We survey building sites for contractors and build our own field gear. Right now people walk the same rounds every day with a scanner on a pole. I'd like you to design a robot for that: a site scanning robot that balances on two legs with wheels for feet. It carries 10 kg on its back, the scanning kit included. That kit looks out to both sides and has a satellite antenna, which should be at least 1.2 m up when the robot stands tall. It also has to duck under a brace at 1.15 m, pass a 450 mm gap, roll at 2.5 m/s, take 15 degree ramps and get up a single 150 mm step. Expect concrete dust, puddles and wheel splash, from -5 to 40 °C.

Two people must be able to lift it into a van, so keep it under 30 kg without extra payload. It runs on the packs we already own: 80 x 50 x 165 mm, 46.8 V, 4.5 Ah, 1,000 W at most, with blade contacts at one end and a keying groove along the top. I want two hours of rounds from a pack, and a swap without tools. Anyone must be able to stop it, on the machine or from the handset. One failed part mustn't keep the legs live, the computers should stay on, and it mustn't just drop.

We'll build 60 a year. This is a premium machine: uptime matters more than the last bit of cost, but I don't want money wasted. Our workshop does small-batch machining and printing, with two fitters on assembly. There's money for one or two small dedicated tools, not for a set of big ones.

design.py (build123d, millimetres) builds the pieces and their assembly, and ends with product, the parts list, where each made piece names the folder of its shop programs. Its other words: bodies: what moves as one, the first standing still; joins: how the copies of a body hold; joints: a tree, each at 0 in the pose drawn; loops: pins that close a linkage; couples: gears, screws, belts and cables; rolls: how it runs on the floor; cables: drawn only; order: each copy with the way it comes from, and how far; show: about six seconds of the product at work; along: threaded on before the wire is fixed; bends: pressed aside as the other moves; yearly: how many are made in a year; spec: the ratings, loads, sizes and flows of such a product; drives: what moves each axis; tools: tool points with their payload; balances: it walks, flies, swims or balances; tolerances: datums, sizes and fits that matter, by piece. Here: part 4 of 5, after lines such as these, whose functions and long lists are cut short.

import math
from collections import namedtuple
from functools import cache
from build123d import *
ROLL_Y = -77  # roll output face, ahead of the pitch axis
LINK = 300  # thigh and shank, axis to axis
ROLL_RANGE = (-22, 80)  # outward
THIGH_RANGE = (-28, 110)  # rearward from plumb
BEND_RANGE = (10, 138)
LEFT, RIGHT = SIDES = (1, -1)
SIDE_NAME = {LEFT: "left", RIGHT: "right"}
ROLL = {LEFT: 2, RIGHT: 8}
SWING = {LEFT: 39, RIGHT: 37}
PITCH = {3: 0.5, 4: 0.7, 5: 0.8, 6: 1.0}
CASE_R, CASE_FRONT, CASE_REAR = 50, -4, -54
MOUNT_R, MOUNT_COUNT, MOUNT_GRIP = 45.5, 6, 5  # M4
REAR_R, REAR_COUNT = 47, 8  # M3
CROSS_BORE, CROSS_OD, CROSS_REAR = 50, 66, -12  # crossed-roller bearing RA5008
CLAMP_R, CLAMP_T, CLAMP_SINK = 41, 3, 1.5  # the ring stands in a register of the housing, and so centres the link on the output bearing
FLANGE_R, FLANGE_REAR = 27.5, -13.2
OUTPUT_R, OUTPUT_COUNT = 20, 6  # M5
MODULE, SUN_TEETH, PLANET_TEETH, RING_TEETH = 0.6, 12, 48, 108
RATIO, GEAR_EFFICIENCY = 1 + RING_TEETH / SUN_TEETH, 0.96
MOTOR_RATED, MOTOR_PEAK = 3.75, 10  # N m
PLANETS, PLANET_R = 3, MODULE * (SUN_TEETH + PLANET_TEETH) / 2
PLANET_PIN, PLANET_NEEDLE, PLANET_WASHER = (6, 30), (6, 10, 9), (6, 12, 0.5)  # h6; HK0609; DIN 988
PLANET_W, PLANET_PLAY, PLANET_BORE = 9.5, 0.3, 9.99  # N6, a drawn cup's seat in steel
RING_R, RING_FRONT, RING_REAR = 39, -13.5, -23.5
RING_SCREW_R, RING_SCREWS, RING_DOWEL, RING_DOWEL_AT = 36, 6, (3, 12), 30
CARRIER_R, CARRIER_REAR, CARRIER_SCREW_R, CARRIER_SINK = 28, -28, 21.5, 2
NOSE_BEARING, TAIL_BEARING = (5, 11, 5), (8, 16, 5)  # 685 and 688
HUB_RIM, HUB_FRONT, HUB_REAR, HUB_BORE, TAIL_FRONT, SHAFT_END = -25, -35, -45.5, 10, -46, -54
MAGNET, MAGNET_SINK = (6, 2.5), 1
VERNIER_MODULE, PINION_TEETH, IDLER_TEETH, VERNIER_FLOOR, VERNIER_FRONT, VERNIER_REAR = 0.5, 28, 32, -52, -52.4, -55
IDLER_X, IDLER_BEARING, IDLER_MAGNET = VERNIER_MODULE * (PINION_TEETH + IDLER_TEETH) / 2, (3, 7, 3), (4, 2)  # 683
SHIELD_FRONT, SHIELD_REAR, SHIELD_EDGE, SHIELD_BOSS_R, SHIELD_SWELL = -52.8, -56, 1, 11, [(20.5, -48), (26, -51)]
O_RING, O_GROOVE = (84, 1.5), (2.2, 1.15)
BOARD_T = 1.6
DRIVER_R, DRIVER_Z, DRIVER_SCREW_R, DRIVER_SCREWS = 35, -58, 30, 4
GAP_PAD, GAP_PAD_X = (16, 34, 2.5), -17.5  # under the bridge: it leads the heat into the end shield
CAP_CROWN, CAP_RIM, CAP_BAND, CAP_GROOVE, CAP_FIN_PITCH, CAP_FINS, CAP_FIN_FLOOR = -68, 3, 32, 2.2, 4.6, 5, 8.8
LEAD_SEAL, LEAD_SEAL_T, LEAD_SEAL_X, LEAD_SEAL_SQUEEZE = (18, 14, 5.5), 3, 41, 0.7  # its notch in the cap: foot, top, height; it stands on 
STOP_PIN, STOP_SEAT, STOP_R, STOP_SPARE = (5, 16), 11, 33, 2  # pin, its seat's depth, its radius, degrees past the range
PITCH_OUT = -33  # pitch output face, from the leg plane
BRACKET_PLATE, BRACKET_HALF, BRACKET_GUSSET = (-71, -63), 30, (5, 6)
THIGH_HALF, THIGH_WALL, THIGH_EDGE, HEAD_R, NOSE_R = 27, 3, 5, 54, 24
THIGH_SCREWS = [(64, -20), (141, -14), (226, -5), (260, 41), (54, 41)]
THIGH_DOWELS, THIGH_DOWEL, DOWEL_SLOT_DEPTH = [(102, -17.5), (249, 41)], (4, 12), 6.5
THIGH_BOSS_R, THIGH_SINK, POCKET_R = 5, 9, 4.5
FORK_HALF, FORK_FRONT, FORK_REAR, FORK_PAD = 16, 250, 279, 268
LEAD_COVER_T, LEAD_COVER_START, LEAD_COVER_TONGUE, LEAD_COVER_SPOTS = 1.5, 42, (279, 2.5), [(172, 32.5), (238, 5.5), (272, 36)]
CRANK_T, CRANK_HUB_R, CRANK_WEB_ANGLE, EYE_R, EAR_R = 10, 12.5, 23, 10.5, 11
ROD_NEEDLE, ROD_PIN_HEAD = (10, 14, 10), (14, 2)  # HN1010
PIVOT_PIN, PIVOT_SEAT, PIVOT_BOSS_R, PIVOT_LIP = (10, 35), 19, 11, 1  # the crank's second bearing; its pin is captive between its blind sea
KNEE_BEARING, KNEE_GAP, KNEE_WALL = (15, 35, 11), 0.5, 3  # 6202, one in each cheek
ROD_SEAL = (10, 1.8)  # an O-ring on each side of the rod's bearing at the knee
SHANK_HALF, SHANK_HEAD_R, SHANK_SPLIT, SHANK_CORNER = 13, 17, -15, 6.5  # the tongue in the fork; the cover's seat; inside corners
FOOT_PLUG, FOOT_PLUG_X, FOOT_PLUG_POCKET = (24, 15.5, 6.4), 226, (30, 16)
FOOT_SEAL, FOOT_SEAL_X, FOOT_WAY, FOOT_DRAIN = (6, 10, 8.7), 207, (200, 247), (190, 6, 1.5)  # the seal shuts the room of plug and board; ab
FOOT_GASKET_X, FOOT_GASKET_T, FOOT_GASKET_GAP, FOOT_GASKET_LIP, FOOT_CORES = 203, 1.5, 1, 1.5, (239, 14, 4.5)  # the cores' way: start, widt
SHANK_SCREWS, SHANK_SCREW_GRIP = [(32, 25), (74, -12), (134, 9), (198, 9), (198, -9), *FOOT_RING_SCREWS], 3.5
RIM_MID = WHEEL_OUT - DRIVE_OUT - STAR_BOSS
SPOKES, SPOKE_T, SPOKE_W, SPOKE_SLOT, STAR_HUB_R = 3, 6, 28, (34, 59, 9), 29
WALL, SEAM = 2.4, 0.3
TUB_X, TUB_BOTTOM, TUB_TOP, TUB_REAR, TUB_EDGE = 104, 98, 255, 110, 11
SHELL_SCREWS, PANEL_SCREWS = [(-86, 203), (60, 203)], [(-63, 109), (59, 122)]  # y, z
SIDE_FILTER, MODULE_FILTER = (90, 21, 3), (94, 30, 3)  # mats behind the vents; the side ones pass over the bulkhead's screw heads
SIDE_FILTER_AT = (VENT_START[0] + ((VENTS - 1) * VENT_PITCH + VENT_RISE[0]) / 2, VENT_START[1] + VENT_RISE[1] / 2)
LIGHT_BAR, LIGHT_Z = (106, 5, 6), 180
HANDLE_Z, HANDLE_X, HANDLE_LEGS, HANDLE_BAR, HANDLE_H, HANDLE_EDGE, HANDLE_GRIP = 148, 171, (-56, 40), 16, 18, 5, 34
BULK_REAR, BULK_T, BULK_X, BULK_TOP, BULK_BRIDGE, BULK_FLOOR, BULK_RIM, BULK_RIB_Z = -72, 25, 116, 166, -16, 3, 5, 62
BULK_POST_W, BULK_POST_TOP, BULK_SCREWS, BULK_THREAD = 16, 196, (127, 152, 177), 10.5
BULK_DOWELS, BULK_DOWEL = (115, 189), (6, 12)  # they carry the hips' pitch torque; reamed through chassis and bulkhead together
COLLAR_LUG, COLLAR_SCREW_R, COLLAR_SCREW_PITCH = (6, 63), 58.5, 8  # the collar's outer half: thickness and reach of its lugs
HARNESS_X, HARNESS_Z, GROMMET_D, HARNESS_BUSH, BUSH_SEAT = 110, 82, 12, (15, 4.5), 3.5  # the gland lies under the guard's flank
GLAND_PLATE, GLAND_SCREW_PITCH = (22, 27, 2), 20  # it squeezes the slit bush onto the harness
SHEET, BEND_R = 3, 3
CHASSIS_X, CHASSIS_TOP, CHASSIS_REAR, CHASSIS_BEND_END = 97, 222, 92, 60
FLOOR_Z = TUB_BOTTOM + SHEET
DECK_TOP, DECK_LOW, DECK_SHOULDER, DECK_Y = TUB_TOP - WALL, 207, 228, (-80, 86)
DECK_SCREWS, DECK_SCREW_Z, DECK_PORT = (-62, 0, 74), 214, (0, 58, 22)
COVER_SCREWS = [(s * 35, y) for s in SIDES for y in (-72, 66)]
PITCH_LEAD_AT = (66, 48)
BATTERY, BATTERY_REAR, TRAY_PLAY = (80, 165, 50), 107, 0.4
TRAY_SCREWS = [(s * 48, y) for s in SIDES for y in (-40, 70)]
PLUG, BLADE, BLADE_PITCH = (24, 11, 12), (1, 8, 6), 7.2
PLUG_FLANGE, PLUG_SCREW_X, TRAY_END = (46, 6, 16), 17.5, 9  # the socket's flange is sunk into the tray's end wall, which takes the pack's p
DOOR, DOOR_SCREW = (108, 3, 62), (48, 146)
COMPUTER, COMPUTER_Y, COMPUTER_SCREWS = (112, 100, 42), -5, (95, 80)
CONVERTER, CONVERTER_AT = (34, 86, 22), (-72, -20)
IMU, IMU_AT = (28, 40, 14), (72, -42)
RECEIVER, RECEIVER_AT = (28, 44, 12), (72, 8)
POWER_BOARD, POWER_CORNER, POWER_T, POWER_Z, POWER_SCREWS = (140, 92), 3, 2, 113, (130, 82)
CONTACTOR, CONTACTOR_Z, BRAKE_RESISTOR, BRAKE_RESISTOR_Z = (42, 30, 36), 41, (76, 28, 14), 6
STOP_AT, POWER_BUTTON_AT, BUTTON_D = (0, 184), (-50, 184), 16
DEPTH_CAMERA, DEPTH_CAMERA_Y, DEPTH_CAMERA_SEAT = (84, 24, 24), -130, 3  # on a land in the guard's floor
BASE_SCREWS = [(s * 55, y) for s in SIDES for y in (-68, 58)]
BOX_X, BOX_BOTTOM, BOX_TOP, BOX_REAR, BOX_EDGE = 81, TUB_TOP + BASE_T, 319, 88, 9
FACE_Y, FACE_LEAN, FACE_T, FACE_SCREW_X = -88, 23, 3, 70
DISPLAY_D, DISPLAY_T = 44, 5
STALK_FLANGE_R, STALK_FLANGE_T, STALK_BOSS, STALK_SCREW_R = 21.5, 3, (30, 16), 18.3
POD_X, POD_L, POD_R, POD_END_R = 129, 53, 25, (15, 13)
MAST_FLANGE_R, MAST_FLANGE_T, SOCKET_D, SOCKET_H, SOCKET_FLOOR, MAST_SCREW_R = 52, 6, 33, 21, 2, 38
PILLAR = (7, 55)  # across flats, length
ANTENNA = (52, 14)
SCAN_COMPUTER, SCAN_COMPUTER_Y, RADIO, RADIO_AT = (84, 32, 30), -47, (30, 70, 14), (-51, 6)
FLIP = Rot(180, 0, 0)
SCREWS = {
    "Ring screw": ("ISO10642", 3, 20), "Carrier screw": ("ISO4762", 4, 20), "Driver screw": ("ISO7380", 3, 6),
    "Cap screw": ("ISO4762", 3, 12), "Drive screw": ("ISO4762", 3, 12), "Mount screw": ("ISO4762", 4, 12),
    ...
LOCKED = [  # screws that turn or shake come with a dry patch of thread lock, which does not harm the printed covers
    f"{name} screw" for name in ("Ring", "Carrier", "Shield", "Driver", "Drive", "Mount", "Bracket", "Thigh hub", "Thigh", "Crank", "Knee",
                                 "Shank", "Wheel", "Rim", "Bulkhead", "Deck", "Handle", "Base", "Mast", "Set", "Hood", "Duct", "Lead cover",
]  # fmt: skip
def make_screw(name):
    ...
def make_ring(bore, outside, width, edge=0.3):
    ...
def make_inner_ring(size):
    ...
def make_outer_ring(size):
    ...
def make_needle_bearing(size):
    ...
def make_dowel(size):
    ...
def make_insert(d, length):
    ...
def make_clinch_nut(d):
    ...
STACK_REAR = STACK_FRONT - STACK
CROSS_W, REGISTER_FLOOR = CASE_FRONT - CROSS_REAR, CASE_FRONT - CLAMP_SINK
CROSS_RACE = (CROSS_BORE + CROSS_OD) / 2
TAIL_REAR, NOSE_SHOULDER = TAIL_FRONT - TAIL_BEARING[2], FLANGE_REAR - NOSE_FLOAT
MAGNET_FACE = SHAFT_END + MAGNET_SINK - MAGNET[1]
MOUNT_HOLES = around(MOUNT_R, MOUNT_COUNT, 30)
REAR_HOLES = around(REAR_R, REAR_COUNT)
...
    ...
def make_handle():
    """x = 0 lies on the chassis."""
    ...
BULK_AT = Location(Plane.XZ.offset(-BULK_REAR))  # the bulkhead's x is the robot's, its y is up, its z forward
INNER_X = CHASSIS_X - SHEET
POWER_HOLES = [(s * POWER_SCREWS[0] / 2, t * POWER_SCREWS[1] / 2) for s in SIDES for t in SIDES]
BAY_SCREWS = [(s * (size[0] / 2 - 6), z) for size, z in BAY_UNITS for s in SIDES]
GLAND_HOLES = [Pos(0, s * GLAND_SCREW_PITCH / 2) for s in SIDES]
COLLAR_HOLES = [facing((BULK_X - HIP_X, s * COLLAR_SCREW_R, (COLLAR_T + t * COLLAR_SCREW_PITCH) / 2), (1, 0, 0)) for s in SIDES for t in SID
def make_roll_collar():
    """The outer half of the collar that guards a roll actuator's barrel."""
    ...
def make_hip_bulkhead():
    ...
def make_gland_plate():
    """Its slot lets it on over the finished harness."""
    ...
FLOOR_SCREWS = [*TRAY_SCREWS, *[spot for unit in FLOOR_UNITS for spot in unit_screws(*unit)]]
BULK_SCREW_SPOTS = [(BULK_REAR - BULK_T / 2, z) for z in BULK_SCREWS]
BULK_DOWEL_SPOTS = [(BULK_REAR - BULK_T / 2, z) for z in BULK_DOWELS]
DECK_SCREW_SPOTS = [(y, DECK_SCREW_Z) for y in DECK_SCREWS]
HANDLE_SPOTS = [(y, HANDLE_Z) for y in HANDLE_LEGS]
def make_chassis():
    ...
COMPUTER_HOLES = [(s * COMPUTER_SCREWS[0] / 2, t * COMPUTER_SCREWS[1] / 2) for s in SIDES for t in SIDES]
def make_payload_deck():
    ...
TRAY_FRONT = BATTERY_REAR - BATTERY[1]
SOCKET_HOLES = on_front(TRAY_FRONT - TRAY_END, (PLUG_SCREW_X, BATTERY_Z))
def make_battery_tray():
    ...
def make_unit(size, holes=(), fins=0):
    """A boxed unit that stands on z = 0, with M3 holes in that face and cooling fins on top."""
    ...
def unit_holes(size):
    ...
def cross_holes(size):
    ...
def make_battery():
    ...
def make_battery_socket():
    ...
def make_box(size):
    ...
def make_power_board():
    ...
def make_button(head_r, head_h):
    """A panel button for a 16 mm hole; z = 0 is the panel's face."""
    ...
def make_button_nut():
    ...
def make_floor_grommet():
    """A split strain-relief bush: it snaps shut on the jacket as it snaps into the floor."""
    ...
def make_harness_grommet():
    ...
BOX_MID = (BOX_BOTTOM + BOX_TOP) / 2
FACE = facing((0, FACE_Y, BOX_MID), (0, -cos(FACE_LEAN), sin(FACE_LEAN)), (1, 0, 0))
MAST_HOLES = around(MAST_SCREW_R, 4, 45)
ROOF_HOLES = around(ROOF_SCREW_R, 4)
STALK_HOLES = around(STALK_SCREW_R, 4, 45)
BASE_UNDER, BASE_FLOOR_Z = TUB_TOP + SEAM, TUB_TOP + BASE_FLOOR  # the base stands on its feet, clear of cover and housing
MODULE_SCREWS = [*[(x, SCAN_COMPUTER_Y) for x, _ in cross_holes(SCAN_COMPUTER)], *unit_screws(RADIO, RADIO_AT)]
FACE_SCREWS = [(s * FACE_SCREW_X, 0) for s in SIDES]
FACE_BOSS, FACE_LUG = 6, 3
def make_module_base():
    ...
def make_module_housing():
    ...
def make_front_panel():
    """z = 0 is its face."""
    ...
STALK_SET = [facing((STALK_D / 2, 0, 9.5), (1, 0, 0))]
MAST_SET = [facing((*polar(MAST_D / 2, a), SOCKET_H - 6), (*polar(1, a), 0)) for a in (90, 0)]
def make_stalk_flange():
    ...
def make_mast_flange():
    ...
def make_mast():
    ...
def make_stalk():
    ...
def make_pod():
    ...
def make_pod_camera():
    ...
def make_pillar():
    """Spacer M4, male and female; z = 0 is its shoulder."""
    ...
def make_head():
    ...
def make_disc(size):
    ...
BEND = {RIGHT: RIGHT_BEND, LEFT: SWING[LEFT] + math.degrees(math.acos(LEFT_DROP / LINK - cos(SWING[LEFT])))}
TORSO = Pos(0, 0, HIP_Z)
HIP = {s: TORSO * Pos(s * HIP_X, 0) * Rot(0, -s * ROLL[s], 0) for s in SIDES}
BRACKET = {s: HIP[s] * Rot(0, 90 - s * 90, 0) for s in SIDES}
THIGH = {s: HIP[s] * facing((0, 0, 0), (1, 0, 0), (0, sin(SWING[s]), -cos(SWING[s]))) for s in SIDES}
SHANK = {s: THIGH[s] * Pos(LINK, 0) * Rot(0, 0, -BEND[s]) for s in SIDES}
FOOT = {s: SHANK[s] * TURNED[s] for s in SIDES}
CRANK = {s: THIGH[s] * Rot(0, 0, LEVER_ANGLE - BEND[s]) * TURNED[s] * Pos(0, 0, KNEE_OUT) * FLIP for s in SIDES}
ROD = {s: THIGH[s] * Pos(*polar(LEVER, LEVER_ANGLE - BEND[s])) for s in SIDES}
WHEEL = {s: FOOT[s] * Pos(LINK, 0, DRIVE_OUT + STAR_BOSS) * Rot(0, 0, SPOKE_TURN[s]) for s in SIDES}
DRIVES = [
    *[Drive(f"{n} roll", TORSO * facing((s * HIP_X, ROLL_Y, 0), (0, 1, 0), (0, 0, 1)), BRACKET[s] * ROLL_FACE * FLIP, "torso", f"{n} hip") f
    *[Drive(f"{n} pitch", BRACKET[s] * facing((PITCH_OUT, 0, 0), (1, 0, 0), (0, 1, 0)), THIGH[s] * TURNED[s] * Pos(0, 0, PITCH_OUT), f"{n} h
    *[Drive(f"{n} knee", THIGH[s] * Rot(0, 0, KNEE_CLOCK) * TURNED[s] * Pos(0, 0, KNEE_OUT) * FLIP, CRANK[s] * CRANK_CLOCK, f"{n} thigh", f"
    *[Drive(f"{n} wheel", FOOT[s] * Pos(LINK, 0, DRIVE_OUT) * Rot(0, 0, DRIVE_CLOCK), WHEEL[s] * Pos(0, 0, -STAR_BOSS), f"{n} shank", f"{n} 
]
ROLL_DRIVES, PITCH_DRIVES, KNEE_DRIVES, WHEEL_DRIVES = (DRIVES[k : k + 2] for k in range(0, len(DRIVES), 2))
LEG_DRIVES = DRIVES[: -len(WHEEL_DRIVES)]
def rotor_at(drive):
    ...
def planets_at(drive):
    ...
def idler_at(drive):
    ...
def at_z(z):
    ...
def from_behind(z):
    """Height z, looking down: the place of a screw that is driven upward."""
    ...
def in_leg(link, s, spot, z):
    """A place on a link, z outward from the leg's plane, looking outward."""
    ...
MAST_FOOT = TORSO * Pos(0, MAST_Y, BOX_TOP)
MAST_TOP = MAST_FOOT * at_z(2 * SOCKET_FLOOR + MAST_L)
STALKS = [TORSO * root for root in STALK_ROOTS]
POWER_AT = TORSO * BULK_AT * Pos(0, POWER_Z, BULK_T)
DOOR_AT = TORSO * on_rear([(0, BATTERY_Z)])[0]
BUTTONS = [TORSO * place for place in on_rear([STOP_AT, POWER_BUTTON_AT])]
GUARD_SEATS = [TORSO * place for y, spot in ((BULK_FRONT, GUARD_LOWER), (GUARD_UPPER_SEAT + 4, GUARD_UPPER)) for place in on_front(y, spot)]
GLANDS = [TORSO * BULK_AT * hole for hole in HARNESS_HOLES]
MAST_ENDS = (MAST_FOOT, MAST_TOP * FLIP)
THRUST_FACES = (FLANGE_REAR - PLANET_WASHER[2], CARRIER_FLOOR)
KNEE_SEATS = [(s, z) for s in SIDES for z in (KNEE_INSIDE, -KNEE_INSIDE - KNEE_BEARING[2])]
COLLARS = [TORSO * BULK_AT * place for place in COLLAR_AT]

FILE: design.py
BOOTS = {s: d.case * from_behind(SHIELD_REAR) * boot_at(s) for s, d in zip(SIDES, KNEE_DRIVES)}
KNEE_ENDS = [FOOT[s] * turn * at_z(THIGH_HALF) for s in SIDES for turn in (Location(), FLIP)]

if __name__ == "__main__":
    assembly = Compound(children=[
        *[d.case * make_housing() for d in LEG_DRIVES],  # Actuator housing
        *[d.case * make_wheel_drive_housing() for d in WHEEL_DRIVES],  # Wheel drive housing
        *[d.case * at_z(CROSS_REAR) * make_ring(CROSS_RACE, CROSS_OD, CROSS_W) for d in DRIVES],  # Output bearing outer ring
        *[d.output * at_z(CROSS_REAR) * make_ring(CROSS_BORE, CROSS_RACE, CROSS_W) for d in DRIVES],  # Output bearing inner ring
        *[d.case * make_clamp_ring() for d in DRIVES],  # Bearing clamp ring
        *[d.case * make_ring_gear() for d in DRIVES],  # Ring gear
        *[d.case * RING_DOWEL_HOLE * at_z(RING_FRONT - RING_DOWEL[1] / 2) * make_dowel(RING_DOWEL) for d in DRIVES],  # Ring dowel
        *[d.case * h * at_z(CASE_FRONT + CLAMP_T) * make_screw("Ring screw") for d in DRIVES for h in RING_HOLES],  # Ring screw, thread lock
        *[d.output * make_output_flange() for d in DRIVES],  # Output flange
        *[d.output * h * at_z(CARRIER_REAR) * make_dowel(PLANET_PIN) for d in DRIVES for h in PLANET_AXES],  # Planet pin
        *[p * make_planet() for d in DRIVES for p in planets_at(d)],  # Planet gear
        *[p * at_z((PLANET_W - PLANET_NEEDLE[2]) / 2) * make_needle_bearing(PLANET_NEEDLE) for d in DRIVES for p in planets_at(d)],  # Planet needle bearing
        *[d.output * h * at_z(z) * make_thrust_washer() for d in DRIVES for z in THRUST_FACES for h in PLANET_AXES],  # Planet thrust washer
        *[d.output * make_planet_carrier() for d in DRIVES],  # Planet carrier
        *[d.output * h * from_behind(CARRIER_REAR + CARRIER_SINK) * make_screw("Carrier screw") for d in DRIVES for h in CARRIER_HOLES],  # Carrier screw, thread lock
        *[d.output * at_z(FLANGE_REAR) * make_outer_ring(NOSE_BEARING) for d in DRIVES],  # Nose bearing outer ring
        *[d.output * at_z(FLANGE_REAR) * make_inner_ring(NOSE_BEARING) for d in DRIVES],  # Nose bearing inner ring
        *[rotor_at(d) * make_sun_shaft() for d in DRIVES],  # Sun gear shaft
        *[rotor_at(d) * make_key() for d in DRIVES],  # Rotor key
        *[rotor_at(d) * make_rotor_hub() for d in DRIVES],  # Rotor hub
        *[rotor_at(d) * at_z(STACK_REAR) * make_rotor() for d in DRIVES],  # Motor rotor
        *[rotor_at(d) * at_z(MAGNET_FACE) * make_disc(MAGNET) for d in DRIVES],  # Encoder magnet
        *[rotor_at(d) * make_vernier_pinion() for d in LEG_DRIVES],  # Vernier pinion
        *[idler_at(d) * make_vernier_idler() for d in LEG_DRIVES],  # Vernier idler
        *[idler_at(d) * at_z(MAGNET_FACE) * make_disc(IDLER_MAGNET) for d in LEG_DRIVES],  # Idler magnet
        *[d.case * IDLER_AXIS * at_z(VERNIER_FLOOR) * make_outer_ring(IDLER_BEARING) for d in LEG_DRIVES],  # Idler bearing outer ring
        *[d.case * IDLER_AXIS * at_z(VERNIER_FLOOR) * make_inner_ring(IDLER_BEARING) for d in LEG_DRIVES],  # Idler bearing inner ring
        *[d.case * make_stator() for d in DRIVES],  # Motor stator
        *[d.case * at_z(TAIL_REAR) * make_outer_ring(TAIL_BEARING) for d in DRIVES],  # Tail bearing outer ring
        *[d.case * at_z(TAIL_REAR) * make_inner_ring(TAIL_BEARING) for d in DRIVES],  # Tail bearing inner ring
        *[d.case * make_end_shield() for d in DRIVES],  # End shield
        *[d.case * at_z(SHIELD_REAR + O_GROOVE[1] / 2) * make_o_ring(O_RING) for d in DRIVES],  # Cap seal
        *[d.case * Pos(GAP_PAD_X, 0) * from_behind(SHIELD_REAR) * make_unit(GAP_PAD) for d in DRIVES],  # Gap pad
        *[d.case * from_behind(DRIVER_Z) * make_driver_board() for d in DRIVES],  # Driver board with encoder
        *[d.case * h * from_behind(DRIVER_Z - BOARD_T) * make_screw("Driver screw") for d in DRIVES for h in DRIVER_HOLES],  # Driver screw, thread lock
        *[d.case * h * from_behind(SHIELD_REAR) * make_screw("Shield screw") for d in LEG_DRIVES for h in SHIELD_HOLES],  # Shield screw, thread lock
        *[d.case * from_behind(SHIELD_REAR) * Location(Plane.YZ.offset(LEAD_SEAL_X)) * make_lead_seal() for d in LEG_DRIVES],  # Lead seal
        *[d.case * from_behind(SHIELD_REAR) * make_ribbed_cap() for d in ROLL_DRIVES + KNEE_DRIVES],  # Ribbed cap
        *[d.case * from_behind(SHIELD_REAR) * make_plain_cap() for d in PITCH_DRIVES],  # Plain cap
        *[d.case * h * from_behind(SHIELD_REAR - CAP_RIM) * make_screw("Cap screw") for d in LEG_DRIVES for h in CAP_HOLES],  # Cap screw
        *[d.case * from_behind(SHIELD_REAR) * make_lead_hood() for d in ROLL_DRIVES + PITCH_DRIVES],  # Lead hood
        *[BOOTS[s] * make_harness_boot() for s in SIDES],  # Harness boot
        KNEE_DRIVES[0].case * from_behind(SHIELD_REAR) * make_left_harness_hood(),  # Left harness hood-1
        KNEE_DRIVES[1].case * from_behind(SHIELD_REAR) * make_right_harness_hood(),  # Right harness hood-1
        *[d.case * h * make_screw("Duct screw") for d in KNEE_DRIVES for h in DUCT_HOLES],  # Duct screw, thread lock
        *[d.case * h * make_screw("Hood screw") for d in LEG_DRIVES for h in HOOD_HOLES],  # Hood screw, thread lock
        *[d.case * h * at_z(CASE_FRONT + MOUNT_GRIP) * make_screw("Mount screw") for d in LEG_DRIVES for h in MOUNT_HOLES],  # Mount screw, thread lock
        *[BRACKET[s] * make_hip_bracket() for s in SIDES],  # Hip bracket
        *[d.output * h * at_z(BRACKET_PLATE[1] - ROLL_Y) * make_screw("Bracket screw") for d in ROLL_DRIVES for h in OUTPUT_HOLES],  # Bracket screw, thread lock
        *[BRACKET[s] * ROLL_STOP * at_z(-STOP_SEAT) * make_dowel(STOP_PIN) for s in SIDES],  # Roll stop pin
        THIGH[LEFT] * make_left_inner_thigh(),  # Left inner thigh-1
        THIGH[LEFT] * make_left_outer_thigh(),  # Left outer thigh-1
        THIGH[RIGHT] * make_right_inner_thigh(),  # Right inner thigh-1
        THIGH[RIGHT] * make_right_outer_thigh(),  # Right outer thigh-1
        *[d.output * h * at_z(THIGH_WALL - THIGH_HALF - PITCH_OUT) * make_screw("Thigh hub screw") for d in PITCH_DRIVES for h in OUTPUT_HOLES],  # Thigh hub screw, thread lock
        *[in_leg(THIGH, s, tuple(PITCH_STOP.position)[:2], STOP_SEAT - THIGH_HALF - STOP_PIN[1]) * make_dowel(STOP_PIN) for s in SIDES],  # Pitch stop pin
        *[in_leg(THIGH, s, p, -THIGH_DOWEL[1] / 2) * make_dowel(THIGH_DOWEL) for s in SIDES for p in THIGH_DOWELS],  # Thigh dowel
        *[in_leg(THIGH, s, p, THIGH_SINK - THIGH_HALF) * FLIP * make_screw("Thigh screw") for s in SIDES for p in THIGH_SCREWS],  # Thigh screw, thread lock
        *[THIGH[s] * at_z(-s * (FORK_HALF - LEAD_COVER_T / 2) - LEAD_COVER_T / 2) * make_lead_cover() for s in SIDES],  # Lead cover
        *[in_leg(THIGH, s, p, LEAD_COVER_T - FORK_HALF) * make_screw("Lead cover screw") for s in SIDES for p in LEAD_COVER_SCREWS],  # Lead cover screw, thread lock
        *[CRANK[s] * make_knee_crank() for s in SIDES],  # Knee crank
        *[CRANK[s] * at_z(CRANK_H - PIVOT_SEAT) * make_dowel(PIVOT_PIN) for s in SIDES],  # Crank pivot pin
        *[in_leg(THIGH, s, (0, 0), PIVOT_Z - ROD_NEEDLE[2]) * make_needle_bearing(ROD_NEEDLE) for s in SIDES],  # Crank needle bearing
        *[d.output * h * at_z(CRANK_T) * make_screw("Crank screw") for d in KNEE_DRIVES for h in OUTPUT_HOLES],  # Crank screw, thread lock
        *[ROD[s] * make_knee_rod() for s in SIDES],  # Knee rod
        *[ROD[s] * Pos(x, 0, -ROD_NEEDLE[2] / 2) * make_needle_bearing(ROD_NEEDLE) for s in SIDES for x in (0, LINK)],  # Rod needle bearing
        *[ROD[s] * Pos(LINK, 0, t * (ROD_NEEDLE[2] / 2 + SHANK_SLOT_HALF) / 2) * make_o_ring(ROD_SEAL) for s in SIDES for t in SIDES],  # Rod seal
        *[in_leg(ROD, s, (x, 0), 0) * turn * at_z(-SHANK_HALF) * make_rod_pin() for s in SIDES for x, turn in ((0, Location()), (LINK, FLIP))],  # Rod pin
        *[FOOT[s] * make_knee_pin() for s in SIDES],  # Knee pin
        *[p * make_knee_washer() for p in KNEE_ENDS],  # Knee washer
        *[p * make_screw("Knee screw") for p in KNEE_ENDS],  # Knee screw, thread lock
        *[FOOT[s] * at_z(z) * make_inner_ring(KNEE_BEARING) for s, z in KNEE_SEATS],  # Knee bearing inner ring
        *[FOOT[s] * at_z(z) * make_outer_ring(KNEE_BEARING) for s, z in KNEE_SEATS],  # Knee bearing outer ring
        SHANK[LEFT] * make_left_shank(),  # Left shank-1
        SHANK[RIGHT] * make_right_shank(),  # Right shank-1
        *[SHANK[s] * seat * make_buffer() for s in SIDES for seat in BUFFER_SEATS],  # Knee buffer
        *[d.case * h * from_behind(SHIELD_REAR - CAP_RIM) * make_screw("Drive screw") for d in WHEEL_DRIVES for h in REAR_HOLES],  # Drive screw, thread lock
        *[FOOT[s] * Pos(FOOT_PLUG_X, 0, SHANK_SPLIT) * make_unit(FOOT_PLUG) for s in SIDES],  # Foot plug
        *[FOOT[s] * Pos(FOOT_SEAL_X, 0, SHANK_SPLIT) * make_foot_seal() for s in SIDES],  # Foot seal
        *[FOOT[s] * at_z(SHANK_SPLIT - FOOT_GASKET_GAP) * make_foot_gasket() for s in SIDES],  # Foot gasket
        SHANK[LEFT] * make_left_shank_cover(),  # Left shank cover-1
        SHANK[RIGHT] * make_right_shank_cover(),  # Right shank cover-1
        *[in_leg(SHANK, s, p, SHANK_SPLIT - SHANK_SCREW_GRIP) * FLIP * make_screw("Shank screw") for s in SIDES for p in SHANK_SCREWS],  # Shank screw, thread lock
        *[WHEEL[s] * make_spoke_star() for s in SIDES],  # Spoke star
        *[WHEEL[s] * h * at_z(SPOKE_T) * make_screw("Wheel screw") for s in SIDES for h in OUTPUT_HOLES],  # Wheel screw, thread lock
        *[WHEEL[s] * make_rim() for s in SIDES],  # Rim
        *[WHEEL[s] * h * at_z(SPOKE_T) * make_screw("Rim screw") for s in SIDES for h in RIM_HOLES],  # Rim screw, thread lock
        *[WHEEL[s] * at_z(RIM_MID) * make_tyre() for s in SIDES],  # Tyre
        *[WHEEL[s] * VALVE * make_tyre_valve() for s in SIDES],  # Tyre valve
        TORSO * BULK_AT * make_hip_bulkhead(),  # Hip bulkhead-1
        *[p * make_roll_collar() for p in COLLARS],  # Roll collar

        *[p * h * at_z(COLLAR_LUG[0]) * make_screw("Collar screw") for p in COLLARS for h in COLLAR_HOLES],  # Collar screw, thread lock
        *[p * at_z(-BUSH_SEAT) * make_harness_grommet() for p in GLANDS],  # Harness grommet
        *[p * make_gland_plate() for p in GLANDS],  # Gland plate
        *[p * h * at_z(GLAND_PLATE[2]) * make_screw("Gland screw") for p in GLANDS for h in GLAND_HOLES],  # Gland screw
        TORSO * BULK_AT * Pos(0, CONTACTOR_Z, BULK_FLOOR) * make_unit(CONTACTOR, cross_holes(CONTACTOR)),  # Contactor-1
        TORSO * BULK_AT * Pos(0, BRAKE_RESISTOR_Z, BULK_FLOOR) * make_unit(BRAKE_RESISTOR, cross_holes(BRAKE_RESISTOR), 9),  # Braking resistor-1
        *[TORSO * BULK_AT * Pos(*p) * FLIP * make_screw("Bay screw") for p in BAY_SCREWS],  # Bay screw
        TORSO * make_chassis(),  # Chassis-1
        *[TORSO * p * make_screw("Bulkhead screw") for p in on_side(CHASSIS_X, BULK_SCREW_SPOTS)],  # Bulkhead screw, thread lock
        *[TORSO * p * make_dowel(BULK_DOWEL) for p in on_side(CHASSIS_X - BULK_DOWEL[1], BULK_DOWEL_SPOTS)],  # Bulkhead dowel
        *[TORSO * p * FLIP * make_clinch_nut(5) for p in on_side(INNER_X, HANDLE_SPOTS)],  # Handle nut
        *[TORSO * Pos(s * PITCH_LEAD_AT[0], PITCH_LEAD_AT[1]) * from_behind(TUB_BOTTOM) * make_floor_grommet() for s in SIDES],  # Floor grommet
        TORSO * make_battery_tray(),  # Battery tray-1
        *[TORSO * Pos(*p) * from_behind(FLOOR_Z) * make_insert(3, 4) for p in TRAY_SCREWS],  # Tray insert
        TORSO * Pos(0, TRAY_FRONT - PLUG[1], BATTERY_Z) * make_battery_socket(),  # Battery socket-1
        *[TORSO * p * make_screw("Socket screw") for p in SOCKET_HOLES],  # Socket screw
        TORSO * Pos(0, BATTERY_REAR - BATTERY[1] / 2, BATTERY_Z) * make_battery(),  # Battery-1
        TORSO * Pos(*CONVERTER_AT, FLOOR_Z) * make_unit(CONVERTER, unit_holes(CONVERTER), 6),  # Converter 24 V-1
        TORSO * Pos(*IMU_AT, FLOOR_Z) * make_unit(IMU, unit_holes(IMU)),  # Inertial unit-1
        TORSO * Pos(*RECEIVER_AT, FLOOR_Z) * make_unit(RECEIVER, unit_holes(RECEIVER)),  # Handset receiver-1
        *[TORSO * Pos(*p) * from_behind(TUB_BOTTOM) * make_screw("Floor screw") for p in FLOOR_SCREWS],  # Floor screw
        POWER_AT * make_power_board(),  # Power board-1
        *[POWER_AT * Pos(*p, POWER_T) * make_screw("Power board screw") for p in POWER_HOLES],  # Power board screw
        TORSO * make_payload_deck(),  # Payload deck-1
        *[TORSO * p * make_screw("Deck screw") for p in on_side(CHASSIS_X, DECK_SCREW_SPOTS)],  # Deck screw, thread lock
        *[TORSO * Pos(*p) * from_behind(DECK_TOP - SHEET) * make_clinch_nut(5) for p in BASE_SCREWS],  # Base nut
        *[TORSO * p * FLIP * make_clinch_nut(4) for p in on_side(INNER_X - SHEET, DECK_SCREW_SPOTS)],  # Deck nut
        TORSO * Pos(0, COMPUTER_Y) * from_behind(DECK_TOP - SHEET) * make_unit(COMPUTER, tuple(COMPUTER_HOLES), 15),  # Motion computer-1
        *[TORSO * Pos(x, y + COMPUTER_Y, DECK_TOP) * make_screw("Computer screw") for x, y in COMPUTER_HOLES],  # Computer screw
        TORSO * make_front_shell(),  # Front shell-1
        TORSO * LIGHT_AT * make_box(LIGHT_BAR),  # Light bar-1
        *[TORSO * p * make_unit(SIDE_FILTER) for p in on_side(TUB_X - WALL - SIDE_FILTER[2], [SIDE_FILTER_AT])],  # Side filter
        *[p * make_insert(3, 4) for p in GUARD_SEATS[2:]],  # Guard insert
        TORSO * make_rear_shell(),  # Rear shell-1
        *[TORSO * p * make_insert(3, 4) for p in on_rear(DOOR_SCREWS)],  # Door insert
        BUTTONS[0] * make_button(14, 18),  # Stop button-1
        BUTTONS[1] * make_button(9, 5),  # Power button-1
        *[p * at_z(-WALL) * make_button_nut() for p in BUTTONS],  # Button nut
        *[TORSO * p * make_screw("Shell screw") for p in on_side(TUB_X - 1.8, SHELL_SCREWS)],  # Shell screw
        DOOR_AT * make_battery_door(),  # Battery door-1
        *[TORSO * p * make_thumb_screw() for p in on_rear(DOOR_SCREWS, TUB_REAR + DOOR[1])],  # Door screw
        *[TORSO * p * make_screw("Panel screw") for p in on_side(TUB_X + PANEL_GRIP, PANEL_SCREWS)],  # Panel screw
        *[TORSO * Pos(s * CHASSIS_X, sum(HANDLE_LEGS) / 2, HANDLE_Z) * Rot(0, 0, 90 - s * 90) * make_handle() for s in SIDES],  # Handle
        *[TORSO * p * make_screw("Handle screw") for p in on_side(CHASSIS_X + HANDLE_GRIP, HANDLE_SPOTS)],  # Handle screw, thread lock
        TORSO * make_front_guard(),  # Front guard-1
        *[p * at_z(GUARD_GRIP) * make_screw("Guard screw") for p in GUARD_SEATS],  # Guard screw
        TORSO * DEPTH_CAMERA_AT * make_unit(DEPTH_CAMERA, tuple(DEPTH_CAMERA_SCREWS)),  # Depth camera-1
        *[TORSO * DEPTH_CAMERA_AT * Pos(*p) * from_behind(-DEPTH_CAMERA_SEAT) * make_screw("Camera screw") for p in DEPTH_CAMERA_SCREWS],  # Camera screw
        TORSO * make_upper_cover(),  # Upper cover-1
        *[TORSO * Pos(*p, TUB_TOP) * make_screw("Cover screw") for p in COVER_SCREWS],  # Cover screw
        TORSO * make_module_base(),  # Module base-1
        *[TORSO * Pos(*p, BASE_FLOOR_Z) * make_screw("Base screw") for p in BASE_SCREWS],  # Base screw, thread lock
        TORSO * Pos(0, SCAN_COMPUTER_Y, BASE_FLOOR_Z) * make_unit(SCAN_COMPUTER, cross_holes(SCAN_COMPUTER), 11),  # Scan computer-1
        TORSO * Pos(*RADIO_AT, BASE_FLOOR_Z) * make_unit(RADIO, unit_holes(RADIO)),  # Radio-1
        *[TORSO * Pos(*p) * from_behind(BASE_UNDER) * make_screw("Module screw") for p in MODULE_SCREWS],  # Module screw
        *[MAST_FOOT * h * at_z(-PILLAR[1]) * make_pillar() for h in MAST_HOLES],  # Mast pillar
        TORSO * make_module_housing(),  # Module housing-1
        TORSO * on_rear([(0, BOX_MID)], BOX_REAR - WALL - MODULE_FILTER[2])[0] * make_unit(MODULE_FILTER),  # Module filter-1
        TORSO * FACE * make_front_panel(),  # Front panel-1
        TORSO * FACE * at_z(-DISPLAY_T) * make_disc((DISPLAY_D, DISPLAY_T)),  # Round display-1
        *[TORSO * FACE * Pos(*p) * from_behind(-FACE_T - FACE_BOSS) * make_insert(3, 4) for p in FACE_SCREWS],  # Face insert
        *[TORSO * FACE * Pos(*p) * from_behind(-FACE_T - FACE_BOSS - FACE_LUG) * make_screw("Face screw") for p in FACE_SCREWS],  # Face screw
        *[p * h * make_insert(3, 4) for p in STALKS for h in STALK_HOLES],  # Stalk insert
        *[p * make_stalk_flange() for p in STALKS],  # Stalk flange
        *[p * h * at_z(STALK_FLANGE_T) * make_screw("Stalk screw") for p in STALKS for h in STALK_HOLES],  # Stalk screw
        *[p * at_z(SOCKET_FLOOR) * make_stalk() for p in STALKS],  # Stalk
        *[p * at_z(POD_X - BOX_X) * make_pod() for p in STALKS],  # Pod
        *[p * at_z(POD_X - BOX_X + POD_L) * make_pod_camera() for p in STALKS],  # Pod camera
        *[p * make_mast_flange() for p in MAST_ENDS],  # Mast flange
        *[p * h * at_z(MAST_FLANGE_T) * make_screw("Mast screw") for p in MAST_ENDS for h in MAST_HOLES],  # Mast screw, thread lock
        *[p * h * make_insert(3, 4) for p in MAST_ENDS for h in ROOF_HOLES],  # Roof insert
        *[p * h * at_z(MAST_FLANGE_T) * make_screw("Roof screw") for p in MAST_ENDS for h in ROOF_HOLES],  # Roof screw
        MAST_FOOT * at_z(SOCKET_FLOOR) * make_mast(),  # Mast-1
        *[p * h * at_z(4) * make_screw("Set screw") for p, holes in [*[(p, STALK_SET) for p in STALKS], (MAST_FOOT, MAST_SET), (MAST_TOP * FLIP, MAST_SET)] for h in holes],  # Set screw, thread lock
        MAST_TOP * make_head(),  # Head-1
        *[MAST_TOP * FLIP * h * make_insert(4, 5) for h in MAST_HOLES],  # Head insert
        MAST_TOP * make_disc(ANTENNA),  # Satellite antenna-1
    ])  # fmt: skip


# ---------------------------------------------------------------- product
def made(material, finish, folder, **more):
    return {"folder": folder, "material": material, "finish": finish, **more}


def bought(name, grams, finish, **more):
    return {"bought": name, "grams": grams, "finish": finish, **more}


def label(name):
    return f"{name}, thread lock" if name in LOCKED else name


def threads(holes, d=3, depth=7):
    return [{"male": False, "d": d, "pitch": PITCH[d], "from": [x, y, 0], "to": [x, y, depth]} for x, y in holes]


AL6, AL7, AL5 = "aluminium 6061-T6", "aluminium 7075-T6", "aluminium 5052-H32"
GEAR_STEEL, TOUGH_STEEL, BEARING_STEEL = "case-hardening steel 16MnCr5", "alloy steel 42CrMo4", "bearing steel 100Cr6"
ANODISED, DARK, BLACK = "#2b2c2b anodised aluminium", "#353633 paint", "#1c1c1c plastic"
MOTOR = f"frameless brushless motor 88 x 22 with winding thermistor, 48 V, 2400 rpm, {MOTOR_RATED} N m rated, {MOTOR_PEAK} N m peak"
CROSS_BEARING = "crossed roller bearing RA5008UU 50 x 66 x 8, sealed"
FULL_BEARING = "full-complement ball bearing 6202 LLU MAX 15 x 35 x 11, sealed"
BUTTON_THREAD = [{"male": True, "d": BUTTON_D, "pitch": 1, "from": [0, 0, 0], "to": [0, 0, -10]}]
MADE = {
    "Actuator housing": (AL6, ANODISED), "Bearing clamp ring": (AL6, ANODISED), "Ring gear": (TOUGH_STEEL, "steel"), "Output flange": (AL7, "aluminium"),
    "Planet gear": (GEAR_STEEL, "steel"), "Planet carrier": (AL7, "aluminium"), "Sun gear shaft": (GEAR_STEEL, "steel"), "Rotor hub": (AL7, "aluminium"),
    "End shield": (AL6, ANODISED), "Driver board with encoder": ("FR4", "green"), "Ribbed cap": ("ASA", "#353633 plastic"), "Plain cap": ("ASA", DARK),
    "Lead hood": ("ASA", DARK), "Left harness hood": ("ASA", DARK), "Right harness hood": ("ASA", DARK), "Lead seal": ("silicone", "black rubber"),
    "Lead cover": ("acetal (POM)", BLACK), "Roll collar": (AL6, ANODISED), "Vernier pinion": ("brass C360", "brass"), "Vernier idler": ("brass C360", "brass"),
    "Hip bracket": (AL7, ANODISED), "Gland plate": (AL5, ANODISED), "Foot gasket": ("foam", "black foam"),
    "Left inner thigh": (AL7, ANODISED), "Left outer thigh": (AL7, ANODISED), "Right inner thigh": (AL7, ANODISED), "Right outer thigh": (AL7, ANODISED),
    "Knee crank": (AL7, "aluminium"), "Knee rod": (AL7, ANODISED), "Rod pin": (GEAR_STEEL, "blackened steel"), "Knee pin": ("stainless steel 303", "blackened steel"),
    "Knee washer": ("stainless steel 303", "stainless steel"), "Left shank": (AL7, ANODISED), "Right shank": (AL7, ANODISED), "Knee buffer": ("rubber NBR", "black rubber"),
    "Left shank cover": (AL6, ANODISED), "Right shank cover": (AL6, ANODISED), "Wheel drive housing": (AL6, ANODISED),
    "Spoke star": (AL7, ANODISED), "Rim": (AL6, "aluminium"), "Hip bulkhead": (AL6, ANODISED),
    "Chassis": (AL5, ANODISED), "Payload deck": (AL5, "aluminium"), "Battery tray": ("ASA", BLACK), "Power board": ("FR4", "green"),
    "Front shell": ("ASA", "#2a2b2a paint"), "Rear shell": ("ASA", "#2a2b2a paint"), "Battery door": ("ASA", DARK),
    "Handle": (AL6, ANODISED), "Front guard": ("ASA", DARK), "Upper cover": ("ASA", "#ecebe4 plastic"),
    "Module base": (AL6, ANODISED), "Module housing": ("ASA", DARK), "Front panel": ("ASA", "#e6e1cb paint"), "Stalk flange": (AL6, ANODISED),
    "Stalk": (AL6, ANODISED), "Pod": ("ABS", "#f07818 paint"), "Mast flange": (AL6, ANODISED), "Mast": (AL6, ANODISED), "Head": ("ABS", "#4a4a44 paint"),
}  # fmt: skip
PIECES = {
    **{name: made(material, finish, name.lower().replace(" ", "_")) for name, (material, finish) in MADE.items()},
    **{label(name): {"bought": f"{norm} M{d}x{length}", "finish": "blackened steel"} for name, (norm, d, length) in SCREWS.items()},
    **{name: {"bought": f"ISO2338 {d}x{length}"} for name, (d, length) in (("Ring dowel", RING_DOWEL), ("Thigh dowel", THIGH_DOWEL), ("Bulkhead dowel", BULK_DOWEL))},
    **{name: bought(f"hardened and ground dowel pin ISO 8734 A {STOP_PIN[0]} x {STOP_PIN[1]}", 2.4, "steel", material=BEARING_STEEL) for name in ("Roll stop pin", "Pitch stop pin")},
    **{name: bought(f"hardened and ground parallel pin {d} h6 x {length}", grams, "steel", material=BEARING_STEEL)
       for name, (d, length), grams in (("Planet pin", PLANET_PIN, 6.6), ("Crank pivot pin", PIVOT_PIN, 21.5))},
    **{f"{name} bearing {ring} ring": {"bought": f"BEARING {size}"} for name, size in (("Nose", 685), ("Tail", 688), ("Idler", 683)) for ring in ("inner", "outer")},
    **{f"{name} insert": {"bought": "INSERT M3x4"} for name in ("Tray", "Guard", "Door", "Face", "Stalk", "Roof")},
    "Head insert": {"bought": "INSERT M4x5"},
    "Handle nut": {"bought": "CLINCH M5"},
    "Base nut": {"bought": "CLINCH M5"},
    "Deck nut": {"bought": "CLINCH M4"},
    "Knee bearing outer ring": bought(FULL_BEARING, 34, "steel", material=BEARING_STEEL),
    "Knee bearing inner ring": bought(FULL_BEARING, 16, "steel", material=BEARING_STEEL),
    "Output bearing outer ring": bought(CROSS_BEARING, 43, "steel", material=BEARING_STEEL),
    "Output bearing inner ring": bought(CROSS_BEARING, 37, "steel", material=BEARING_STEEL),
    "Planet needle bearing": bought("drawn cup needle bearing HK0609 6 x 10 x 9", 2.3, "steel"),
    "Planet thrust washer": bought("hardened shim ring DIN 988 6 x 12 x 0.5", 0.3, "steel", material="spring steel"),
    **{f"{name} needle bearing": bought("full-complement drawn cup needle bearing HN1010 10 x 14 x 10", 4.6, "steel") for name in ("Rod", "Crank")},
    "Rod seal": {"bought": f"ORING {ROD_SEAL[0]}x{ROD_SEAL[1]}", "material": "rubber NBR"},
    "Harness boot": bought("glue-lined heat-shrink T boot, 8 mm to twice 6 mm", 2, "black rubber", material="rubber EPDM"),
    "Rotor key": bought("parallel key DIN 6885 A 3 x 3 x 8", 0.5, "steel"),
    "Motor stator": bought(MOTOR, 350, "copper"),
    "Motor rotor": bought(MOTOR, 120, "steel"),
    "Encoder magnet": {"bought": f"MAGNET {MAGNET[0]}x{MAGNET[1]}"},
    "Idler magnet": {"bought": f"MAGNET {IDLER_MAGNET[0]}x{IDLER_MAGNET[1]}"},
    "Gap pad": bought("self-adhesive thermal gap pad 16 x 34 x 2.5, 5 W/mK, insulating", 4, "grey rubber", material="silicone"),
    "Side filter": bought("self-adhesive filter mat 90 x 21 x 3, open-cell foam", 1, "black foam", material="foam"),
    "Module filter": bought("self-adhesive filter mat 94 x 30 x 3, open-cell foam", 1, "black foam", material="foam"),
    "Cap seal": {"bought": f"ORING {O_RING[0]}x{O_RING[1]}", "material": "rubber NBR"},
    "Tyre": bought("ribbed tubeless tyre 10 x 2.25", 520, "#2e2d27 rubber", material="rubber NR"),
    "Tyre valve": bought("snap-in tyre valve for an 8 mm hole, stem bent 70 degrees", 7, "black rubber", material="rubber EPDM"),
    "Harness grommet": bought("slit gland bush 15 x 4.5 for an 8 mm cable", 1, "black rubber", material="rubber EPDM"),
    "Floor grommet": bought("split strain-relief grommet for a 6 mm cable, 12 mm hole, 3 mm panel", 1, "black rubber", material="rubber EPDM"),
    "Foot seal": bought("slit cable seal block 10 x 8.7 x 6 for a 6 mm cable", 0.5, "black rubber", material="rubber EPDM"),
    "Foot plug": bought("mated pair of keyed plugs XT30 2+2, power and CAN, 60 V 15 A, 30 A peak", 4, BLACK),
    "Battery": bought("lithium battery pack 13S 46.8 V 4.5 Ah 211 Wh, 1000 W, with protection board, thermistor and keying groove", 1350, BLACK),
    "Battery socket": bought("blade socket for battery packs, flanged, with two M3 bushes, 60 V 40 A", 12, BLACK, threads=[
        {"male": False, "d": 3, "pitch": PITCH[3], "from": [s * PLUG_SCREW_X, PLUG[1] - PLUG_FLANGE[1], 0], "to": [s * PLUG_SCREW_X, PLUG[1], 0]} for s in SIDES]),
    "Contactor": bought("DC contactor 60 V 50 A, normally open, coil 48 V 2 W", 70, BLACK, threads=threads(cross_holes(CONTACTOR))),
    "Braking resistor": bought("aluminium-housed braking resistor 3.3 ohm, 100 W on a plate, 1 kW for 2 s, with thermostat that opens at 90 C", 60, "aluminium", threads=threads(cross_holes(BRAKE_RESISTOR))),
    "Converter 24 V": bought("DC converter 48 V to 24 V, 200 W", 150, "aluminium", threads=threads(unit_holes(CONVERTER))),
    "Inertial unit": bought("inertial measurement unit, 6 axes, 5 V 0.5 W", 25, "#b02020 paint", threads=threads(unit_holes(IMU))),
    "Handset receiver": bought("radio receiver with remote stop on two contacts, 5 V 0.5 W", 18, BLACK, threads=threads(unit_holes(RECEIVER))),
    "Motion computer": bought("embedded PC with cooler and fan, 16 GB, 512 GB, 2 CAN ports, Ethernet, four 24 V inputs, two relay outputs, 24 V 35 W", 560, "aluminium", threads=threads(COMPUTER_HOLES)),
    "Depth camera": bought("depth camera, USB 3, 5 V 2 W", 72, BLACK, threads=threads(DEPTH_CAMERA_SCREWS)),
    "Light bar": bought("LED light bar 24 V 1 W", 6, "#c9cbc6 plastic"),
    "Stop button": bought("emergency stop button 16 mm, two contacts normally closed, 60 V 1 A", 20, "red plastic", threads=BUTTON_THREAD),
    "Power button": bought("latching push button 16 mm, 60 V 1 A", 14, "stainless steel", threads=BUTTON_THREAD),
    "Button nut": bought("panel nut M16 x 1", 2, "steel", threads=[{"male": False, "d": BUTTON_D, "pitch": 1, "from": [0, 0, 0], "to": [0, 0, -3]}]),
    "Door screw": bought("knurled thumb screw DIN 464 M3 x 8", 4, "blackened steel", threads=[{"male": True, "d": 3, "pitch": PITCH[3], "from": [0, 0, 0], "to": [0, 0, -8]}]),
    "Scan computer": bought("vision computer module with storage, cooler and Ethernet, 24 V 15 W", 140, BLACK, threads=threads(cross_holes(SCAN_COMPUTER))),
    "Radio": bought("mobile radio and WLAN modem, USB, 5 V 3 W", 40, BLACK, threads=threads(unit_holes(RADIO))),
    "Round display": bought("round display 44 mm with cover glass, 5 V 0.5 W", 14, "#15181a glass"),
    "Pod camera": bought("wide-angle camera 22 mm, USB, 5 V 1.5 W", 22, "#2a2226 glass"),
    "Satellite antenna": bought("active satellite antenna 52 mm, 5 V 0.1 W", 60, BLACK),
    "Mast pillar": bought("hexagon spacer M4 x 55, male and female", 8, "aluminium", threads=[
        {"male": True, "d": 4, "pitch": PITCH[4], "from": [0, 0, 0], "to": [0, 0, -8]},
        {"male": False, "d": 4, "pitch": PITCH[4], "from": [0, 0, PILLAR[1]], "to": [0, 0, PILLAR[1] - 9]}]),
}  # fmt: skip
PIECES["Rim"]["inside"] = "black paint"  # only its lips are left bright

# copies in each actuator, or in each leg, where there is more than one
EACH = {
    "Ring screw": RING_SCREWS, "Planet pin": PLANETS, "Planet gear": PLANETS, "Planet needle bearing": PLANETS, "Carrier screw": PLANETS,
    "Planet thrust washer": 2 * PLANETS, "Roof insert": len(ROOF_HOLES), "Roof screw": len(ROOF_HOLES), "Bulkhead dowel": len(BULK_DOWELS),
    "Driver screw": DRIVER_SCREWS, "Cap screw": len(CAP_HOLES), "Shield screw": len(SHIELD_HOLES), "Mount screw": MOUNT_COUNT, "Drive screw": REAR_COUNT,
    **dict.fromkeys(("Bracket screw", "Thigh hub screw", "Crank screw", "Wheel screw"), OUTPUT_COUNT), "Rim screw": len(RIM_HOLES),
    "Thigh screw": len(THIGH_SCREWS), "Shank screw": len(SHANK_SCREWS), "Stalk screw": len(STALK_HOLES), "Stalk insert": len(STALK_HOLES),
    **dict.fromkeys(("Thigh dowel", "Rod needle bearing", "Rod pin", "Knee bearing inner ring", "Knee bearing outer ring", "Knee buffer"), 2),
    **dict.fromkeys(("Knee washer", "Knee screw", "Hood screw", "Duct screw", "Gland screw", "Rod seal"), 2),
    "Lead cover screw": len(LEAD_COVER_SCREWS), "Collar screw": len(COLLAR_HOLES),
    "Bulkhead screw": len(BULK_SCREWS), "Deck screw": len(DECK_SCREWS), "Deck nut": len(DECK_SCREWS), "Mast screw": len(MAST_HOLES),
    **dict.fromkeys(("Handle nut", "Handle screw", "Shell screw", "Panel screw"), 2),
}  # fmt: skip


def of(k, *names):
    """The copies of those pieces in actuator, leg or side number k."""
    return [f"{label(name)}-{EACH.get(name, 1) * k + i + 1}" for name in names for i in range(EACH.get(name, 1))]


def every(name, count):
    return [f"{label(name)}-{i + 1}" for i in range(count)]


def point(place, *xyz):
    return [round(v, 4) for v in (place * Pos(*xyz)).position]


def way(place, direction=(0, 0, 1)):
    return [round(v, 6) for v in (place * Pos(*direction)).position - place.position]


def put(copies, place, travel, direction=(0, 0, 1)):
    """A step: the copies come in against that direction of the place."""
    return {"put": [copies] if isinstance(copies, str) else copies, "from": way(place, direction), "travel": travel}


BACK = (0, 0, -1)
BODIES = {"torso": [], **{f"{n} {link}": [] for n in SIDE_NAME.values() for link in ("hip", "thigh", "crank", "rod", "shank", "wheel")}}
JOINTS, JOINS, COUPLES, LOOPS, ORDER = [], [], [], [], []


def hinge(name, on, moves, place, axis, limits=None, pose=0):
    JOINTS.append({"name": name, "type": "hinge", "on": on, "moves": moves, "at": point(place, 0, 0, 0), "axis": axis})
    if limits:
        JOINTS[-1]["range"] = [round(v - pose, 1) for v in limits]


def join(kind, first, second):
    """Joins the copies pair by pair, or all of the first to the one second."""
    JOINS.extend([a, b, kind] for a, b in zip(first, second * len(first) if len(second) == 1 else second))


for k, (s, n) in enumerate(SIDE_NAME.items()):
    side, across = n.capitalize(), way(THIGH[s], BACK)
    BODIES[f"{n} hip"] += of(k, "Hip bracket", "Bracket screw", "Roll stop pin")
    BODIES[f"{n} thigh"] += [f"{side} inner thigh-1", f"{side} outer thigh-1"]
    BODIES[f"{n} thigh"] += of(k, "Thigh hub screw", "Pitch stop pin", "Thigh dowel", "Thigh screw", "Crank needle bearing", "Knee bearing outer ring")
    BODIES[f"{n} thigh"] += of(k, "Lead cover", "Lead cover screw", "Harness boot", "Duct screw")
    BODIES[f"{n} crank"] += of(k, "Knee crank", "Crank pivot pin", "Crank screw") + of(k, "Rod pin")[:1]
    BODIES[f"{n} rod"] += of(k, "Knee rod", "Rod needle bearing", "Rod seal")
    BODIES[f"{n} shank"] += [f"{side} shank-1", f"{side} shank cover-1", *of(k, "Rod pin")[1:]]
    BODIES[f"{n} shank"] += of(k, "Knee pin", "Knee washer", "Knee screw", "Knee bearing inner ring", "Knee buffer")
    BODIES[f"{n} shank"] += of(k, "Drive screw", "Foot plug", "Foot seal", "Foot gasket", "Shank screw")
    BODIES[f"{n} wheel"] += of(k, "Spoke star", "Wheel screw", "Rim", "Rim screw", "Tyre", "Tyre valve")
    hinge(f"{n} roll", "torso", f"{n} hip", HIP[s] * Pos(0, ROLL_Y), [0, -s, 0], ROLL_RANGE, ROLL[s])
    hinge(f"{n} pitch", f"{n} hip", f"{n} thigh", THIGH[s] * at_z(s * PITCH_OUT), way(THIGH[s]), THIGH_RANGE, SWING[s])
    hinge(f"{n} knee", f"{n} thigh", f"{n} shank", SHANK[s], across, BEND_RANGE, BEND[s])
    hinge(f"{n} wheel", f"{n} shank", f"{n} wheel", WHEEL[s], way(THIGH[s]))
    hinge(f"{n} crank", f"{n} thigh", f"{n} crank", CRANK[s], across)
    hinge(f"{n} rod", f"{n} crank", f"{n} rod", ROD[s], across)
    LOOPS.append({"between": [f"{n} rod", f"{n} shank"], "at": point(ROD[s], LINK, 0, 0), "axis": across})
    join("press", of(k, "Roll stop pin"), of(k, "Hip bracket"))
    join("press", of(k, "Pitch stop pin", "Thigh dowel", "Crank needle bearing"), [f"{side} inner thigh-1"])
    join("press", of(k, "Rod needle bearing"), of(k, "Knee rod"))
    for pins in (of(k, "Rod pin"), of(k, "Crank pivot pin", "Knee pin")):
        join("press", pins, [*of(k, "Knee crank"), f"{side} shank-1"])
    join("glue", of(k, "Knee buffer"), [f"{side} shank-1"])
    join("press", of(k, "Knee bearing outer ring"), [f"{side} outer thigh-1", f"{side} inner thigh-1"])
    join("glue", of(k, "Foot gasket"), [f"{side} shank cover-1"])
    join("press", of(k, "Tyre", "Tyre valve"), of(k, "Rim"))  # the tyre is levered on over the well and seated by its air, the valve snaps in

CAPS = [*every("Ribbed cap", 4)[:2], *every("Plain cap", 2), *every("Ribbed cap", 4)[2:]]
HOODS = [*every("Lead hood", 4), "Left harness hood-1", "Right harness hood-1"]
HOUSINGS = every("Actuator housing", len(LEG_DRIVES)) + every("Wheel drive housing", len(WHEEL_DRIVES))
RADIAL = (1, 0, 0)


def shut(k):
    """The steps that close leg drive k over its plugged lead."""
    case = DRIVES[k].case
    steps = [put(copies, case, 20, BACK) for copies in (of(k, "Lead seal"), CAPS[k], of(k, "Cap screw"))]
    return steps + [put(copies, case, 35, RADIAL) for copies in (HOODS[k], of(k, "Hood screw"))]

for k, d in enumerate(DRIVES):
    output = next(j for j in JOINTS if j["moves"] == d.moves)
    axis, turns = output["axis"], output["name"]
    BODIES[d.on] += [HOUSINGS[k]] + of(k, "Output bearing outer ring", "Bearing clamp ring", "Ring gear", "Ring dowel", "Ring screw", "Motor stator")
    BODIES[d.on] += of(k, "Tail bearing outer ring", "End shield", "Cap seal", "Gap pad", "Driver board with encoder", "Driver screw")
    BODIES[d.moves] += of(k, "Output bearing inner ring", "Output flange", "Planet pin", "Planet thrust washer", "Planet carrier", "Carrier screw", "Nose bearing outer ring")
    BODIES[f"{d.name} rotor"] = of(k, "Sun gear shaft", "Rotor key", "Rotor hub", "Motor rotor", "Encoder magnet", "Nose bearing inner ring", "Tail bearing inner ring")
    hinge(f"{d.name} rotor", d.on, f"{d.name} rotor", d.case * at_z(HUB_FRONT), axis)
    COUPLES.append({"follows": f"{d.name} rotor", "drive": turns, "ratio": RATIO, "between": [*of(k, "Sun gear shaft"), of(k, "Planet gear")[0]], "planet": True})
    for i, (place, gear, needles) in enumerate(zip(planets_at(d), of(k, "Planet gear"), of(k, "Planet needle bearing")), 1):
        planet = f"{d.name} planet {i}"
        BODIES[planet] = [gear, needles]
        ORDER.append({"group": planet, "steps": [{"put": [gear]}, put(needles, d.case, 15, BACK)]})
        hinge(planet, d.moves, planet, place * at_z(PLANET_W / 2), axis)
        COUPLES.append({"follows": planet, "drive": turns, "ratio": -RING_TEETH / PLANET_TEETH, "between": [gear, *of(k, "Ring gear")], "planet": True})
    join("press", of(k, "Ring dowel"), [HOUSINGS[k]])
    join("press", of(k, "Planet pin", "Nose bearing outer ring"), of(k, "Output flange"))
    join("press", of(k, "Planet needle bearing"), of(k, "Planet gear"))
    join("press", of(k, "Rotor hub", "Tail bearing inner ring"), of(k, "Sun gear shaft"))
    join("press", of(k, "Tail bearing outer ring"), of(k, "End shield"))
    join("glue", of(k, "Motor stator", "Motor rotor", "Encoder magnet", "Gap pad"), [HOUSINGS[k], *of(k, "Rotor hub", "Sun gear shaft", "End shield")])
    front = lambda *names, travel=30: put(of(k, *names), d.case, travel)
    rear = lambda *names, travel=60: put(of(k, *names), d.case, travel, BACK)
    washers, vernier, covers = of(k, "Planet thrust washer"), [], []
    if d in LEG_DRIVES:
        idler = f"{d.name} idler"
        BODIES[d.on] += [CAPS[k], HOODS[k], *of(k, "Idler bearing outer ring", "Shield screw", "Lead seal", "Cap screw", "Hood screw", "Mount screw")]
        BODIES[f"{d.name} rotor"] += of(k, "Vernier pinion")
        BODIES[idler] = of(k, "Vernier idler", "Idler magnet", "Idler bearing inner ring")
        hinge(idler, d.on, idler, idler_at(d) * at_z(VERNIER_FLOOR), axis)
        COUPLES.append({"follows": idler, "drive": f"{d.name} rotor", "ratio": -PINION_TEETH / IDLER_TEETH, "between": of(k, "Vernier idler", "Vernier pinion")})
        join("press", of(k, "Vernier pinion"), of(k, "Sun gear shaft"))
        join("glue", of(k, "Idler magnet", "Idler bearing inner ring", "Idler bearing outer ring"), of(k, "Vernier idler", "Vernier idler", "End shield"))
        ORDER.append({"group": idler, "steps": [{"put": of(k, "Vernier idler")}, rear("Idler magnet", travel=10), front("Idler bearing outer ring", "Idler bearing inner ring", travel=10)]})
        vernier = [rear("Vernier pinion", travel=15), put(f"@{idler}", d.case, 15, BACK)]
        covers = [rear("Shield screw"), *shut(k) * (d not in KNEE_DRIVES)]
    ORDER += [
        {"group": f"{d.name} output", "steps": [{"put": of(k, "Output flange")}, rear("Planet pin"), rear("Nose bearing outer ring", "Nose bearing inner ring")]},
        {"group": f"{d.name} shield", "steps": [{"put": of(k, "End shield")}, front("Tail bearing outer ring", "Tail bearing inner ring")]},
        # a sleeve on its inner ring presses the tail bearing onto the shaft; the magnet comes after all pressing
        {"group": f"{d.name} rotor", "steps": [
            {"put": of(k, "Sun gear shaft")}, put(of(k, "Rotor key"), rotor_at(d), 10, (1, 0, 0)), rear("Rotor hub"), rear("Motor rotor"),
            put(f"@{d.name} shield", d.case, 30, BACK), *vernier, rear("Encoder magnet")]},
        # the end shield slides on guide rods in the housing's rear holes, and so leads the rotor through the stator; the output is rocked until the sun meshes
        {"group": f"{d.name} actuator", "steps": [
            {"put": [HOUSINGS[k]]}, rear("Ring dowel"), rear("Ring gear"), front("Output bearing outer ring", "Output bearing inner ring"),
            front("Bearing clamp ring"), front("Ring screw"), put(f"@{d.name} output", d.case, 40), put(washers[:PLANETS], d.case, 60, BACK),
            *[put(f"@{d.name} planet {i + 1}", d.case, 60, BACK) for i in range(PLANETS)], put(washers[PLANETS:], d.case, 60, BACK),
            rear("Planet carrier"), rear("Carrier screw"), rear("Motor stator"), put(f"@{d.name} rotor", d.case, 60, BACK),
            rear("Cap seal"), rear("Gap pad"), rear("Driver board with encoder"), rear("Driver screw"), *covers]},
    ]  # fmt: skip

# The nuts are clinched, the grommets snap in, and the knurled inserts are melted in
join("press", every("Handle nut", 4) + every("Floor grommet", 2), ["Chassis-1"])
for plate in ("Hip bulkhead-1", "Chassis-1"):
    join("press", every("Bulkhead dowel", 2 * len(BULK_DOWELS)), [plate])
join("press", every("Base nut", 4) + every("Deck nut", 2 * len(DECK_SCREWS)), ["Payload deck-1"])
for name, count, host in (("Tray", 4, "Battery tray"), ("Guard", 2, "Front shell"), ("Door", 2, "Rear shell"), ("Face", 2, "Front panel"), ("Stalk", 8, "Module housing"), ("Head", 4, "Head")):
    join("press", every(f"{name} insert", count), [f"{host}-1"])
join("press", of(0, "Roof insert"), ["Module housing-1"])
join("press", of(1, "Roof insert"), ["Head-1"])
join("glue", ["Light bar-1", "Round display-1", "Satellite antenna-1"], ["Front shell-1", "Front panel-1", "Mast flange-2"])
join("glue", [*every("Side filter", 2), "Module filter-1"], ["Front shell-1", "Front shell-1", "Module housing-1"])
join("glue", every("Stalk", 2) + every("Pod camera", 2), every("Pod", 2) * 2)

UNDER, AHEAD, ASTERN = (0, 0, -1), (0, -1, 0), (0, 1, 0)


def both_sides(name, travel, inward=1):
    return [put(of(k, name), TORSO, travel, (inward * s, 0, 0)) for k, s in enumerate(SIDES)]
